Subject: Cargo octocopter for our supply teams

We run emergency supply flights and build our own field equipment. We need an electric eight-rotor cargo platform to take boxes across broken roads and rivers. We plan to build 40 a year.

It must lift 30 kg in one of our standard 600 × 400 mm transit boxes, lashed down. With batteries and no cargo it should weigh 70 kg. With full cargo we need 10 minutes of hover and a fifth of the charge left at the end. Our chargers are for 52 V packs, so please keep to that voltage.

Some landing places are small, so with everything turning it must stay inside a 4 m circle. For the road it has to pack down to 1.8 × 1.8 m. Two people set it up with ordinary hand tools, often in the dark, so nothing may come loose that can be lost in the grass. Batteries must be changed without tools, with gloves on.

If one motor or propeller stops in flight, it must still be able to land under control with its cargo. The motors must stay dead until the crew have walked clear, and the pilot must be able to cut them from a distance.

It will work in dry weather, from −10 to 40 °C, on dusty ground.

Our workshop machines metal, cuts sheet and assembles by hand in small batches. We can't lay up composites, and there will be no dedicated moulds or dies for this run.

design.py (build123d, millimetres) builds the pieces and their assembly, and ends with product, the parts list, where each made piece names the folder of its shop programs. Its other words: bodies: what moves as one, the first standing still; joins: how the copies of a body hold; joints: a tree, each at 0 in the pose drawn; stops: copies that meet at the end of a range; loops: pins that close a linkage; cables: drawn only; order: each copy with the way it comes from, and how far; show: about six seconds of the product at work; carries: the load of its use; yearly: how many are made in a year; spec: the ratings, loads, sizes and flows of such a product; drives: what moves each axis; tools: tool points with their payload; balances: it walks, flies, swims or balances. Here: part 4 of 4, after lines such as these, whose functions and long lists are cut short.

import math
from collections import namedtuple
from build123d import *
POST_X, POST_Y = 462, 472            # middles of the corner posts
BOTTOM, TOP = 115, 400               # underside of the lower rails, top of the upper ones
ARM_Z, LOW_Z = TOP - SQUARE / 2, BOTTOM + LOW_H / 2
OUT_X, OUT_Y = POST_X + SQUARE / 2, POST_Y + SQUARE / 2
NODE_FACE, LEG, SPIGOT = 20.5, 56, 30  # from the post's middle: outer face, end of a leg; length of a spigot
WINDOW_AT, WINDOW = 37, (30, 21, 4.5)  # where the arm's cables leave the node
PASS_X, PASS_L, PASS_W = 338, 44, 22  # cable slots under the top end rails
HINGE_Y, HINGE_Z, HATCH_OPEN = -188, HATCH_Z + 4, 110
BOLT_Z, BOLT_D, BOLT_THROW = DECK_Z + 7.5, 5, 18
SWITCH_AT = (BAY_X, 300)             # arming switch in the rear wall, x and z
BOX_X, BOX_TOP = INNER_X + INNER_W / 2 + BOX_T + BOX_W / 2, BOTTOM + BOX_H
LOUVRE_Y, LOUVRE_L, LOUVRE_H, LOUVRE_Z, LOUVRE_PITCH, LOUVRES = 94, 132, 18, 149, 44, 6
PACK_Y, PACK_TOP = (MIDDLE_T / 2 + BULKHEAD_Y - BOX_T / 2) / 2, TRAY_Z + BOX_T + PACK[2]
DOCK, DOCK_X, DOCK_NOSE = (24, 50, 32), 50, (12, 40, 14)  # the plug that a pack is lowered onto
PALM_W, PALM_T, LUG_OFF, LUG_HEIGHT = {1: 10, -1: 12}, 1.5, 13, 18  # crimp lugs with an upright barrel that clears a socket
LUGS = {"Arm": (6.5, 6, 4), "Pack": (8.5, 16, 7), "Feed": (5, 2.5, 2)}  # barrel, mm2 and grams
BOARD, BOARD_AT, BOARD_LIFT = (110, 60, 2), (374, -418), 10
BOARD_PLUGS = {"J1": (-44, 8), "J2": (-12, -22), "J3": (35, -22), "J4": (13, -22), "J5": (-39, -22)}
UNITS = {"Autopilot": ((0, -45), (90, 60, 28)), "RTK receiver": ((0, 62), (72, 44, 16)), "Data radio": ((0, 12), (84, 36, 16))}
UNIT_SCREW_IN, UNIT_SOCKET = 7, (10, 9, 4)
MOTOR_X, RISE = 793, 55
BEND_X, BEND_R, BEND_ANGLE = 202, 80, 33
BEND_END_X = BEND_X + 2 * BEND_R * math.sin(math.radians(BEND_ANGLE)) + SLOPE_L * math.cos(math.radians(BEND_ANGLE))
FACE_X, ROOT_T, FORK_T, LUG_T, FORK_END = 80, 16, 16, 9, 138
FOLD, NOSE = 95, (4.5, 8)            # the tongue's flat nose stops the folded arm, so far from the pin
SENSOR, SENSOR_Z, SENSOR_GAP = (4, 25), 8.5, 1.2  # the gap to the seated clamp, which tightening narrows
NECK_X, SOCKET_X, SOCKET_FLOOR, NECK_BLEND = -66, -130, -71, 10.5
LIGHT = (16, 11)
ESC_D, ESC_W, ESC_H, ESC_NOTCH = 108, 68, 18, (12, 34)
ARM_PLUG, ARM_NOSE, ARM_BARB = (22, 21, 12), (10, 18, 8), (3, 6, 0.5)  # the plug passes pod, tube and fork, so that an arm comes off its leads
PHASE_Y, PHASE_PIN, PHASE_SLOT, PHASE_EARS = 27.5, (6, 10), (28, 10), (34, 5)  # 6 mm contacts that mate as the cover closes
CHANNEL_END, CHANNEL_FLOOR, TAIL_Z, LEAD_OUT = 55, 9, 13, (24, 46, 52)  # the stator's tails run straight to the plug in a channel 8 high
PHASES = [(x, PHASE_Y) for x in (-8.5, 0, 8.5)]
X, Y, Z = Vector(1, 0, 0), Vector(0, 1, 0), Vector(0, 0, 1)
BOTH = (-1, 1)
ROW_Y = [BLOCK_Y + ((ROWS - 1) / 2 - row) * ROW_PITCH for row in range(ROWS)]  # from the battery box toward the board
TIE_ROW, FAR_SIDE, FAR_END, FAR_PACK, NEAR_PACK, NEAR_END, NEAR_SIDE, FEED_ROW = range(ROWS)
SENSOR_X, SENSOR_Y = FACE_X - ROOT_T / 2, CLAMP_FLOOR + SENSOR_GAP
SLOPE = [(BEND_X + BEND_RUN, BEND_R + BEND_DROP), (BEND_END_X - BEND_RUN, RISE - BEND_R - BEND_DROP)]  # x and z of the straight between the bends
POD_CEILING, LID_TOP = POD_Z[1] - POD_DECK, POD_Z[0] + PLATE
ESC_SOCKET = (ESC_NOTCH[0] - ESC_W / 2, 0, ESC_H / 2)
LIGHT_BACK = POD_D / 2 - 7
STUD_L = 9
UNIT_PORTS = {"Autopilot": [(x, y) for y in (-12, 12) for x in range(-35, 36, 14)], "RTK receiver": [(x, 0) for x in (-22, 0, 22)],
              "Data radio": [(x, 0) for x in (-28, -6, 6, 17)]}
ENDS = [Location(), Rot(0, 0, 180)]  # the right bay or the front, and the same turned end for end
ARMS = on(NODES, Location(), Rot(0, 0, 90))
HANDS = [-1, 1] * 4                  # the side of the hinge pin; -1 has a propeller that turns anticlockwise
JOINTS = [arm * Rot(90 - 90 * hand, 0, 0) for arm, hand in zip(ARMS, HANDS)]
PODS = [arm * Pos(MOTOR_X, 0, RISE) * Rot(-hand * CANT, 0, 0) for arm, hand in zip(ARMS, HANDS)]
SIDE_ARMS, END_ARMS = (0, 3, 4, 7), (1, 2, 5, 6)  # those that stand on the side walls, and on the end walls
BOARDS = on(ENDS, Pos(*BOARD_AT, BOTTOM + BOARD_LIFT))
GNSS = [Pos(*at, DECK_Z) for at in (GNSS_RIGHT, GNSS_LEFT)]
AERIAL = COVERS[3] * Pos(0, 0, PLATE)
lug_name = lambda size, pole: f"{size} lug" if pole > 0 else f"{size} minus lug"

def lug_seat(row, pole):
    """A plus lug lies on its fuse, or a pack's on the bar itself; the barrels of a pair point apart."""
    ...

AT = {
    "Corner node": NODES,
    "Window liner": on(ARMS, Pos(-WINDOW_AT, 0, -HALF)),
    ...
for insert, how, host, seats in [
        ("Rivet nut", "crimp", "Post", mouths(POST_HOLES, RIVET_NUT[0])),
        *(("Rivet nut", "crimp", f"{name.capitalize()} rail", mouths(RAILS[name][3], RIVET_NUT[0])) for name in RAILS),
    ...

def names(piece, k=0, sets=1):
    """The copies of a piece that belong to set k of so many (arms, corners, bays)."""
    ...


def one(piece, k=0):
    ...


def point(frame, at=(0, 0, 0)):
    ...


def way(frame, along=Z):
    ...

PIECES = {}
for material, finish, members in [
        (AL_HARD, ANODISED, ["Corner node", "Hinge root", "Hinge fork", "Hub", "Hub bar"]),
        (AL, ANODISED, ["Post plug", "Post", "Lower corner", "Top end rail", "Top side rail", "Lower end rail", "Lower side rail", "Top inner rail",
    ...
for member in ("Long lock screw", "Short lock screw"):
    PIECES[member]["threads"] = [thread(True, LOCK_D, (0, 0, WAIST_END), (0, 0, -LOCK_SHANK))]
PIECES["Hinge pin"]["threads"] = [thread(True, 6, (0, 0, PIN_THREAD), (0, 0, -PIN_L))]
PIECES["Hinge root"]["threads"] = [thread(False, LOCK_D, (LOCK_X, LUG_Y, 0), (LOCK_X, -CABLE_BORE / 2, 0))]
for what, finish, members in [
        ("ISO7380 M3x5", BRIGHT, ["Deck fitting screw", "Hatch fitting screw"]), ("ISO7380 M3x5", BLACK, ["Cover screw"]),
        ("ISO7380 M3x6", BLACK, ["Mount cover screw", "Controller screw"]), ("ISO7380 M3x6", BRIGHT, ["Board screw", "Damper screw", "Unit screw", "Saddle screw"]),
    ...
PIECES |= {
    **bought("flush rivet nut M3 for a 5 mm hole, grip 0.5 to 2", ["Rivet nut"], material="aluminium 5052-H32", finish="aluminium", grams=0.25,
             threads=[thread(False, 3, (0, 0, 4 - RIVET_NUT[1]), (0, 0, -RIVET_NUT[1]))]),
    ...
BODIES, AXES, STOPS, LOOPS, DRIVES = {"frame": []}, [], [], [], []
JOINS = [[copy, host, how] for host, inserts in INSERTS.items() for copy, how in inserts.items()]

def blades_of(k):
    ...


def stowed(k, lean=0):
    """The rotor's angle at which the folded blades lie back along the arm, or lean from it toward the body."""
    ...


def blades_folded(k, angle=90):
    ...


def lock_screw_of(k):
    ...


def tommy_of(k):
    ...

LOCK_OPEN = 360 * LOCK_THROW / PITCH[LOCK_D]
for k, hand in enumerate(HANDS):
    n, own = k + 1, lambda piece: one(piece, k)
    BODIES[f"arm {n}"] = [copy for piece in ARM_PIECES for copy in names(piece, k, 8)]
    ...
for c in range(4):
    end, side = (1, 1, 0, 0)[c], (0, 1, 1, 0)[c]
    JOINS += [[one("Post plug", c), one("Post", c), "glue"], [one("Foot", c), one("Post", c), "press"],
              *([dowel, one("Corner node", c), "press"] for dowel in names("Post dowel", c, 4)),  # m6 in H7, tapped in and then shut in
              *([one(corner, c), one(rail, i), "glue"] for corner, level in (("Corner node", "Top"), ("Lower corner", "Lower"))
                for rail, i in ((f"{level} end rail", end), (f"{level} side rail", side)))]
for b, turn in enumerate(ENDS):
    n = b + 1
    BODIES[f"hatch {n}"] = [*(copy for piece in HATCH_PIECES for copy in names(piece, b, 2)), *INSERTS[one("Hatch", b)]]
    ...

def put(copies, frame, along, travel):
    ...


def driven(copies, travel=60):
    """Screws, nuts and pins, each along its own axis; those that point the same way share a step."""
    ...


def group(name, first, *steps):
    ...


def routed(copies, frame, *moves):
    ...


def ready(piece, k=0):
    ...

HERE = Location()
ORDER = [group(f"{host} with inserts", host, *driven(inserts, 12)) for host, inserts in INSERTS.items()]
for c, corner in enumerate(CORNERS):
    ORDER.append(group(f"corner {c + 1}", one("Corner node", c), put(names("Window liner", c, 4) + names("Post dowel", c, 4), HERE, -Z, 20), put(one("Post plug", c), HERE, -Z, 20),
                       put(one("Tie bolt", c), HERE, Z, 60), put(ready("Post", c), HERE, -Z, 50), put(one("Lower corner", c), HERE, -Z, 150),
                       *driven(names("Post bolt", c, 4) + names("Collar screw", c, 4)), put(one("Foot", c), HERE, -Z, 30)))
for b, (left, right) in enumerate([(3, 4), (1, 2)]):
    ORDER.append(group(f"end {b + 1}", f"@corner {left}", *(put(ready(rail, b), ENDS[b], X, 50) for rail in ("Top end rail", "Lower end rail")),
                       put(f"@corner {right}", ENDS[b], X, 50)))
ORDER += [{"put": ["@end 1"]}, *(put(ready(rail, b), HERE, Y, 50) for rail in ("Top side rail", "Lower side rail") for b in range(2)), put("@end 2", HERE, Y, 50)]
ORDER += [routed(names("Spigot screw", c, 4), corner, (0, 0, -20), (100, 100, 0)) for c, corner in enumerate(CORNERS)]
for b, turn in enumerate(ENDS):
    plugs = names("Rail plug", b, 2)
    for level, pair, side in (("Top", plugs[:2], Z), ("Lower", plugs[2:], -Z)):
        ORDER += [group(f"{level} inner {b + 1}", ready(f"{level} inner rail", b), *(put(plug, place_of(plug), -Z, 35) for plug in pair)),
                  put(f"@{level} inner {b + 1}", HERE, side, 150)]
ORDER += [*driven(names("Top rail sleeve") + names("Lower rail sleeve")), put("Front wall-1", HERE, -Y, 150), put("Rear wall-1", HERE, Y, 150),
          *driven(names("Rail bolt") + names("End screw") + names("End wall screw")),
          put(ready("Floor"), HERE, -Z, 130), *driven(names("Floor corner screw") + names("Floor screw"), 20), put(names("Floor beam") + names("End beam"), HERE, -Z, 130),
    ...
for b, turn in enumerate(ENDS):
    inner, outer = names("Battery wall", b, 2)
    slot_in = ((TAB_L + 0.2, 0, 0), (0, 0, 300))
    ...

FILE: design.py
for k in END_ARMS + SIDE_ARMS:
    n, joint, pod = k + 1, JOINTS[k], PODS[k]
    own, some = (lambda piece: one(piece, k)), (lambda piece: names(piece, k, 8))
    lower, upper = zip(some("Bearing outer"), some("Bearing inner"))
    ORDER += [
        group(f"root {n}", own("Hinge root"), *driven(some("Hinge bush"), 25)), put(f"@root {n}", joint, X, 60), *driven(some("Root screw"), 20),
        group(f"bell {n}", own("Bell ring"), put(own("Magnet ring"), pod, Z, 35), put(own("Bell cap"), pod, Z, 20), put(own("Motor shaft"), pod, -Z, 50)),
        group(f"motor {n}", own("Stator carrier"), put(upper, pod, -Z, 45), put([own("Outer spacer"), own("Inner spacer")], pod, -Z, 35), put(lower, pod, -Z, 20),
              put([own("Stator"), own("Phase plug")], pod, Z, 50), put(f"@bell {n}", pod, Z, 50), put(own("Shaft washer"), pod, -Z, 10), *driven(some("Shaft screw"), 20)),
        group(f"pod {n}", own("Motor mount"), put(f"@motor {n}", pod, Z, 30), *driven(some("Motor screw"), 45)),
        group(f"fork {n}", own("Hinge fork"), *driven(some("Fork bush"), 15)),
        group(f"arm {n}", own("Arm tube"), put(f"@fork {n}", joint, -X, 65), *driven(some("Fork screw"), 20), put(f"@pod {n}", pod, X, 70),
              *driven(some("Locating screw") + some("Clamp screw"), 30)),
        put(f"@arm {n}", joint, X, 40), put(own("Hinge pin"), HERE, Z, 60), *driven(some("Disc springs"), 15), *driven(some("Pin nut"), 15),
        # The arm's leads are drawn from the bay out to the pod, where their contacts are clipped into the plug
        group(f"controller {n}", own("Mount cover"), put([own("Speed controller"), own("Light")], pod, Z, 10), *driven(some("Controller screw"), 20),
              put(own("Arm plug"), pod, -X, 20)),
        put(f"@controller {n}", pod, -Z, 40), *driven(some("Mount cover screw"), 20),
        put(own("Lock sensor"), joint, -Y, 30),  # in slow epoxy; the clamp, tightened to 15 N m on a 0.3 feeler, pushes it to its depth
        group(f"lock {n}", lock_screw_of(k), *(put(bar, joint, X, 30) for bar in tommy_of(k)), put(own("Lock washer"), joint, Y, 45),
              put(own("Lock clamp"), joint, Y, 45), put(own("Pull pin"), HERE, Z, 30)),
        put(f"@lock {n}", joint, -Y, 40), put(own("Keeper pin"), HERE, Z, 30),
        put(own("Hub"), pod, Z, 20), *driven(some("Hub screw"), 35), put(some("Blade bush"), pod, Z, 20), put(some("Blade washer")[:2], pod, Z, 20),
        put(blades_of(k), pod, Z, 40), put(some("Blade washer")[2:], pod, Z, 20),
        group(f"bar {n}", own("Hub bar"), put(some("Friction ring"), pod, -Z, 10)), put(f"@bar {n}", pod, Z, 20),
        *driven(some("Pivot screw") + some("Bar screw") + some("Centre screw"), 40)]
# Every lead is laid in and connected while the bays are open at top and side, and dead; the packs go in last.
ORDER += [put(names("Drive fuse") + names("Tie fuse") + names("Feed fuse"), HERE, Z, 300),
          put([copy for size in LUGS for pole in BOTH for copy in names(lug_name(size, pole))], HERE, Z, 300), *driven(names("Plus nut") + names("Minus nut"), 20),
          *(routed([one("Side wall", b)], turn, (20, 0, 0), (0, 0, -25), (130, 0, 0)) for b, turn in enumerate(ENDS)),
          *driven(names("Side screw") + names("Side wall screw"), 20)]
for i, (turn, toward_middle) in enumerate([(ENDS[0], 40), (ENDS[1], 40), (ENDS[0], -40)]):
    ORDER += [routed([one("Bay panel", i)], turn, (-30, 0, 0), (0, toward_middle, 0), (0, 0, 300)), routed(names("Bay panel screw", i, 3), turn, (-20, 0, 0), (0, 0, 300))]
for b, (name, plate) in enumerate([("right deck", ready("Right deck")), ("left deck", ready("Left deck"))]):
    ORDER += [group(name, plate, put(one("GNSS antenna", b), HERE, Z, 20), put(one("Antenna nut", b), HERE, -Z, 20)), put(f"@{name}", HERE, Z, 30)]
ORDER += [put(names("Corner cap"), HERE, Z, 20), *driven(names("Deck screw") + names("Deck end screw") + names("Cap screw"), 20),
          group("aerial", "Aerial cover-1", put(["Aerial socket-1", "Whip-1"], HERE, Z, 20), put("Antenna nut-3", HERE, -Z, 20)),
          put("@aerial", HERE, Z, 30), put(names("Bay cover"), HERE, Z, 20), *driven(names("Cover screw"), 20)]
ORDER += [put(names("Battery"), HERE, Z, 300), *(put(names(piece), HERE, Z, 100) for piece in ("Pack latch", "Latch washer", "Wave washer", "Latch screw"))]
for b in range(2):
    ORDER += [group(f"hatch {b + 1}", ready("Hatch", b), put(one("Hatch gasket", b), HERE, -Z, 10)), put(f"@hatch {b + 1}", HERE, Z, 20),
              put([one("Deck leaf", b), one("Hatch leaf", b)], HERE, Z, 20), put([one(p, b) for p in ("Catch case", "Catch bolt", "Catch keeper")], HERE, Z, 20)]
ORDER += driven(names("Deck fitting screw") + names("Hatch fitting screw"), 20)


# ---------------------------------------------------------------- cables
# Main rail: 52 V (58.8 full) from four 24 Ah packs in parallel, each behind its own fuse and BMS switch; 360 A in hover with cargo, 760 A for seconds.
#   Battery plug -> 16 mm2 pair -> busbars of its bay (copper 12 x 4). A 16 mm2 pair in the front top rail, fused with 200 A at each end, ties the two bays.
# Motors 1 to 8: busbars -> 100 A fuse -> 10 AWG pair in braided sleeves through node, hinge and tube -> arm plug -> 80 V controller (45 A in hover, 95 A peak)
#   -> phase plug -> 10 AWG tails (61 A in hover, 107 A peak). No encoder and no brake: the controller senses position from the phases and brakes
#   electrically. It also feeds the pod's light, which so shows that the drives are live.
# Standby rail: each pack's 52 V 2 A standby output, switched on by its button -> battery plug -> diode on the bay board; it returns by the main minus.
# 5 V rails A and B: the standby rail, or busbars -> 30 A fuse -> 2.5 mm2 pair -> diode; then each bay board's converter, 4 A, and by the board's loom to its own
#   input of the autopilot. That feeds the RTK receiver and the radio through their data leads; three coaxial leads run to the antennas.
#   So the avionics run while the drives are dead, and through a stop.
# Throttle and telemetry: each controller has its own lead from its own port of the autopilot, so that a broken lead or plug costs one rotor.
# Arm locks: each sensor's lead runs beside that one to the same port. The autopilot wakes no pack until all eight see their clamp; in flight they only warn.
# Packs' current, charge, temperature and switch state: CAN from each battery plug -> bay board -> loom -> autopilot.
# Stop: each bay has a loop that is closed to run: 5 V -> one pole of the arming switch -> one stop contact of the radio -> bay board -> run input of both packs.
#   A pack's BMS switch opens when that current ends, so a broken core, a pulled plug or a bad contact stops it too; two packs can land the aircraft.
#   The autopilot reads back both loops and both buses, and starts only if they agree.
# Start: the crew press the packs' buttons, shut the hatches, set the switch to armed and walk clear. The packs stay open until the pilot wakes them by radio and CAN.
# Signal leads have several cores and end in keyed, latching plugs; each is drawn as one round cable
RED, DARK, GREY = "red rubber", "black rubber", "grey rubber"
PAIR = ((1, RED), (-1, DARK))
PACK_LEAD, ARM_LEAD, PHASE_LEAD, FEED_LEAD, SIGNAL, THIN, RUN_LEAD, LOCK_LEAD, BEND = 8, 6.5, 5.5, 3.5, 4, 3, 2.4, 2, 3.2  # diameters; bend radius, in diameters
LEAD_OFF, CROSS_OFF, DROP_X = 5.3, 3.5, -WINDOW_AT - 2
LANE_X, LAYER, ARCH_Z, RAMP = {1: 469.5, -1: 460.5, 0: 450}, 10, 251, 25  # the plus, minus and signal lanes beside the battery box, whose leads lie in layers
SIGNAL_Z = {NEAR_PACK: LOUVRE_Z, FAR_PACK: 158, "loom": 163, "stop": 168, FAR_END: 173, NEAR_SIDE: 173, FAR_SIDE: 178, NEAR_END: 178, "whip": 183}
LOOP_Z = {FAR_SIDE: 275, NEAR_END: 275, FAR_END: 235, NEAR_SIDE: 235}  # the step in an arm's leads gives the 57 mm of slack for folding
RISE_Y = {FAR_SIDE: (300, 280), FAR_END: (330, 345), NEAR_END: (None, -345), NEAR_SIDE: (None, -375)}  # where power and signal leave their lanes
RIGHT, LEFT = ENDS
CABLES = []


def via(frame, at, along, body="frame"):
    return [body, point(frame, at), way(frame, along)]


def cable(d, finish, *points):
    CABLES.append({"d": d, "finish": finish, "through": list(points)})


def corners(frame, *places):
    return [(frame * Pos(place)).position for place in places]


def lead(d, finish, route, *onward):
    """A lead that runs straight from corner to corner of its route, and rounds each."""
    headings = [(b - a).normalized() for a, b in zip(route, route[1:])]
    points = [(route[0], headings[0])]
    for corner, before, after in zip(route[1:], headings, headings[1:]):
        cut = BEND * d * math.tan(math.radians(before.get_angle(after) / 2))
        points += [(at, along) for at, along in ((corner - before * cut, before), (corner + after * cut, after))
                   if cut > 0.1 and min((at - other).length for other in (points[-1][0], route[-1])) > 1]
    cable(d, finish, *(via(HERE, *p) for p in points), via(HERE, route[-1], headings[-1]), *onward)


def rising(frame, at, z):
    """Straight from a terminal up or down to the height z."""
    start = (frame * Pos(at)).position
    return [start, Vector(start.X, start.Y, z)]


def from_lug(turn, row, pole, z):
    return rising(turn * lug_seat(row, pole), (LUG_OFF, 0, LUG_HEIGHT), z)


def from_board(turn, plug, z, shift=0):
    return rising(turn * BOARDS[0], (BOARD_PLUGS[plug][0] + shift, BOARD_PLUGS[plug][1], BOARD[2]), z)


def from_port(unit, i, z, shift=0):
    x, y = UNIT_PORTS[unit][i]
    return rising(AT[unit][0], (x + shift, y, UNITS[unit][1][2] + UNIT_SOCKET[2]), z)


def into_lane(turn, row, pole, y, z=None):
    """From the fuse block over into its lane, along that to y, and there up to z."""
    x, arch, layer = LANE_X[pole], ARCH_Z + pole * LAYER / 2, LOUVRE_Z + (NEAR_PACK - row) * LAYER
    return from_lug(turn, row, pole, arch) + corners(turn, (x, ROW_Y[row], arch), (x, ROW_Y[row], layer), (x, y, layer), *[(x, y, z)] * bool(z))


def from_avionics(z):
    """Down into the right bay's signal lane."""
    return corners(RIGHT, (LANE_X[0], 235, z + RAMP), (LANE_X[0], 200, z))


def crossing(end, seat, right_z, left_z):
    """From the right bay into a top end rail by one slot, and out by the other. A seat is x in the slot, y off the rail's middle, and z in the rail."""
    x, y, z = seat[0], end * (POST_Y + seat[1]), ARM_Z + seat[2]
    clear = end * (POST_Y - (47 if end > 0 else 72))
    return corners(HERE, (x, clear, right_z), (x, y, right_z), (x, y, z), (-x, y, z), (-x, y, left_z), (-x, clear, left_z))


ACROSS = (-6.6, -2.2, 2.2, 6.6)      # the rear rail carries three layers of four signal leads
TOPMOST, UPPER, LOWER = ([(PASS_X + x, y, z) for y in ACROSS] for x, z in ((13, 1), (9, -3), (2, -10)))


def arm_lead(k, d, finish, off, z, route):
    """Along its route at the height z, up through the node's window and on to the controller; two arms' leads cross one above the other."""
    arm, body, level = ARMS[k], f"arm {k + 1}", HANDS[k] * CROSS_OFF
    slope = Vector(X).rotate(Axis.Y, -BEND_ANGLE)
    lead(d, finish, route + corners(arm, (DROP_X, off, z - ARM_Z), (DROP_X, off, level), (NODE_FACE, off, level)),
         via(arm, (FACE_X - 8, off, 0), X), via(arm, (FACE_X + 8, off, 0), X, body), via(arm, (BEND_X, off, 0), X, body),
         *(via(arm, (x, off, height), slope, body) for x, height in SLOPE), via(arm, (BEND_END_X, off, RISE), X, body),
         *(via(PODS[k], (x, off, LID_TOP + ESC_SOCKET[2]), X, body) for x in (SOCKET_FLOOR - 10, ESC_SOCKET[0] - ARM_PLUG[0])))


def lock_lead(k, z, route):
    """Up through the node's window beside the arm's leads, then along the wall of the bore to the sensor."""
    level, drop, tail = HANDS[k] * 2 * CROSS_OFF, DROP_X - HANDS[k] * 6.5, SENSOR_Y + SENSOR[1]
    turn_in = tail + BEND * LOCK_LEAD
    lead(LOCK_LEAD, DARK, route + corners(ARMS[k], (drop, 0, z - ARM_Z), (drop, 0, level), (NODE_FACE, 0, level))
         + corners(JOINTS[k], *((x, y, SENSOR_Z) for x, y in ((SENSOR_X - 25, turn_in), (SENSOR_X, turn_in), (SENSOR_X, tail)))))


# For each arm: its bay, its row of the fuse block, and its port of the autopilot
ARM_WIRING = [(RIGHT, FAR_SIDE, 5), (RIGHT, FAR_END, 4), (LEFT, NEAR_END, 7), (LEFT, NEAR_SIDE, 8),
              (LEFT, FAR_SIDE, 9), (LEFT, FAR_END, 10), (RIGHT, NEAR_END, 1), (RIGHT, NEAR_SIDE, 2)]
# A lock's lead follows its arm's signal lead: on which side in x and y, how far above it in the open, and how far in a lane
BESIDE, BESIDE_OFF, LANE_LIFT = [(1, -1, 4), (-1, 1, 4), (1, -1, 4), (1, -1, 4), (1, 1, 4), (1, 1, 4), (1, 1, -20), (1, 1, 4)], 3.3, 14

def signal_route(k, seats, shift=Vector(), above=0, lift=0):
    """From the arm's port of the autopilot into its bay; the left arms' leads cross in these seats of the rear rail."""
    turn, row, socket = ARM_WIRING[k]
    (power_y, signal_y), loop, layer = RISE_Y[row], LOOP_Z[row] + above, SIGNAL_Z[row] + lift
    beside = lambda route: [corner + shift for corner in route]
    port = lambda z: beside(from_port("Autopilot", socket, z))
    out_of_lane = corners(turn, (LANE_X[0], signal_y, layer), (LANE_X[0], signal_y, loop))
    if turn is RIGHT:
        return port(loop) if power_y else port(layer + RAMP) + beside(from_avionics(layer) + out_of_lane)
    z = 330 - 8 * (k - 2) + above
    route = port(z) + crossing(1, seats[k - 2], z, layer if power_y else loop)
    return route + beside(corners(LEFT, (LANE_X[0], -400, layer)) + out_of_lane) if power_y else route


for k, (turn, row, _) in enumerate(ARM_WIRING):
    body, power_y, loop = f"arm {k + 1}", RISE_Y[row][0], LOOP_Z[row]
    for pole, finish in PAIR:
        z = loop - HANDS[k] * pole * LAYER
        arm_lead(k, ARM_LEAD, finish, -pole * LEAD_OFF, z, into_lane(turn, row, pole, power_y, z) if power_y else from_lug(turn, row, pole, z))
        cable(1.2, finish, *(via(PODS[k], (x, 2 * pole, LID_TOP + LIGHT[1] / 2), X, body) for x in (ESC_W / 2, LIGHT_BACK)))
    arm_lead(k, SIGNAL, GREY, 0, loop, signal_route(k, UPPER))
    *side, above = BESIDE[k]
    lock_lead(k, loop + above, signal_route(k, TOPMOST, Vector(side) * BESIDE_OFF, above, LANE_LIFT))
    for x, y in PHASES:
        cable(PHASE_LEAD, DARK, *(via(PODS[k], (x, end, TAIL_Z), Y, body) for end in (y + PHASE_SLOT[1] / 2, LEAD_OUT[1])))
for turn in ENDS:
    for row, plug, middle in ((NEAR_PACK, "J3", -PACK_Y), (FAR_PACK, "J4", PACK_Y)):  # in through the lowest louvre
        to_dock = lambda pole, y: corners(turn, (LANE_X[pole], y - 45, LOUVRE_Z), (LANE_X[pole], y, LOUVRE_Z), (BOX_X + DOCK_X + DOCK[0] / 2, y, LOUVRE_Z))
        for pole, finish in PAIR:
            lead(PACK_LEAD, finish, into_lane(turn, row, pole, middle - 85) + to_dock(pole, middle + (1 + pole) * LAYER / 2))
        z = SIGNAL_Z[row]
        lead(SIGNAL, GREY, from_board(turn, plug, z) + corners(turn, *((LANE_X[0], y, z) for y in (BOARD_AT[1] + BOARD_PLUGS[plug][1], middle - 85)))
             + to_dock(0, middle - LAYER))
    for pole, finish in PAIR:
        lead(FEED_LEAD, finish, from_lug(turn, FEED_ROW, pole, 195) + from_board(turn, "J1", 195, -2.5 * pole)[::-1])
for pole, finish in PAIR:
    z = 317 + pole * LAYER / 2
    lead(PACK_LEAD, finish, from_lug(RIGHT, TIE_ROW, pole, z) + crossing(-1, (PASS_X + 11, -4.3 * pole, -6.5), z, z) + into_lane(LEFT, TIE_ROW, pole, 250, z)[::-1])


def to_right_board(plug, z):
    return from_avionics(z) + corners(RIGHT, (LANE_X[0], BOARD_AT[1] + BOARD_PLUGS[plug][1], z)) + from_board(RIGHT, plug, z)[::-1]


def from_switch(x, y, z):
    return corners(HERE, (SWITCH_AT[0] + x, OUT_Y - 15, SWITCH_AT[1]), (SWITCH_AT[0] + x, y, SWITCH_AT[1]), (SWITCH_AT[0] + x, y, z))


STUD_END = (0, 0, -STUD_L)
lead(SIGNAL, GREY, from_port("Autopilot", 3, SIGNAL_Z["loom"] + RAMP) + to_right_board("J2", SIGNAL_Z["loom"]))
lead(SIGNAL, GREY, from_port("Autopilot", 0, 290) + crossing(1, LOWER[1], 290, 215)[:-1] + from_board(LEFT, "J2", 215)[::-1])
for shift, d, finish in ((-2.5, 1.4, RED), (0, 2.5, GREY), (2.5, 1.4, DARK)):  # 5 V, data and ground
    lead(d, finish, from_port("Autopilot", 6, 180, shift) + from_port("Data radio", 0, 180, shift)[::-1])
    lead(d, finish, from_port("Autopilot", 11, 180, shift) + from_port("RTK receiver", 2, 180, shift)[::-1])
lead(THIN, DARK, from_port("RTK receiver", 0, 200) + rising(GNSS[0], STUD_END, 200)[::-1])
lead(THIN, DARK, from_port("RTK receiver", 1, 298) + crossing(1, LOWER[0], 298, 330) + rising(GNSS[1], STUD_END, 330)[::-1])
z = SIGNAL_Z["whip"]
lead(THIN, DARK, from_port("Data radio", 1, 215) + crossing(1, LOWER[3], 215, z) + corners(LEFT, (LANE_X[0], -400, z), (LANE_X[0], 230, z)) + rising(AERIAL, STUD_END, z)[::-1])
for x, y, z, port in ((-1.3, 440, 190, 2), (1.3, 448, 185, 3)):  # two cores in each of the loops' leads
    lead(RUN_LEAD, GREY, from_switch(x, y, z) + from_port("Data radio", port, z)[::-1])
lead(RUN_LEAD, GREY, from_switch(3.9, 455, SIGNAL_Z["stop"] + RAMP) + to_right_board("J5", SIGNAL_Z["stop"]))
lead(RUN_LEAD, GREY, from_switch(-3.9, 410, 255) + crossing(1, LOWER[2], 255, 205)[:-1] + from_board(LEFT, "J5", 205)[::-1])

EIGHT = range(8)
each = lambda joint, value, arms=EIGHT: {f"{joint} {k + 1}": value for k in arms}
INSIDE, OUTSIDE = range(1, 8, 2), range(0, 8, 2)  # of the two arms on a wall, the one that folds first lies inside

product = {
    "name": "Heavy-lift cargo octocopter",
    "yearly": 40,
    "pieces": PIECES,
    "bodies": BODIES,
    "joins": JOINS,
    "joints": AXES,
    "stops": STOPS,
    "loops": LOOPS,
    "drives": DRIVES,
    "cables": CABLES,
    "order": ORDER,
    "balances": True,
    "tools": [{"on": "Floor-1", "at": [0, 0, BOTTOM], "payload_kg": 30}],
    "carries": [{"on": ["Floor-1"], "newtons": 300}],
    "spec": {"grams": 70000,
             "volts": 52, "loads": [{"on": "Motor mount-1", "newtons": 250, "way": [0, 0, 1]}]},
    "show": [
        {"move": {**each("bolt", BOLT_THROW, (0, 1)), **{f"rotor {k + 1}": stowed(k, 20 * (k in INSIDE)) for k in EIGHT}}, "seconds": 0.5},
        {"move": {**each("hatch", HATCH_OPEN, (0, 1)), **each("lock", LOCK_OPEN), **{j: a for k in EIGHT for j, a in blades_folded(k).items()}}, "seconds": 0.7},
        {"move": each("latch", 180, (0, 1)), "seconds": 0.3},
        {"move": each("hatch", 0, (0, 1)), "seconds": 0.4},
        {"move": {**each("fold", FOLD, INSIDE), **each("bolt", 0, (0, 1))}, "seconds": 0.6},
        {"move": each("fold", 78, OUTSIDE), "seconds": 0.6},
        {"move": each("fold", 0, OUTSIDE), "seconds": 0.5},
        {"move": each("fold", 0, INSIDE), "seconds": 0.5},
        {"move": {**each("lock", 0), **{j: a for k in EIGHT for j, a in blades_folded(k, 0).items()}}, "seconds": 0.5},
        {"move": each("rotor", 1800), "seconds": 3, "steady": True}]}
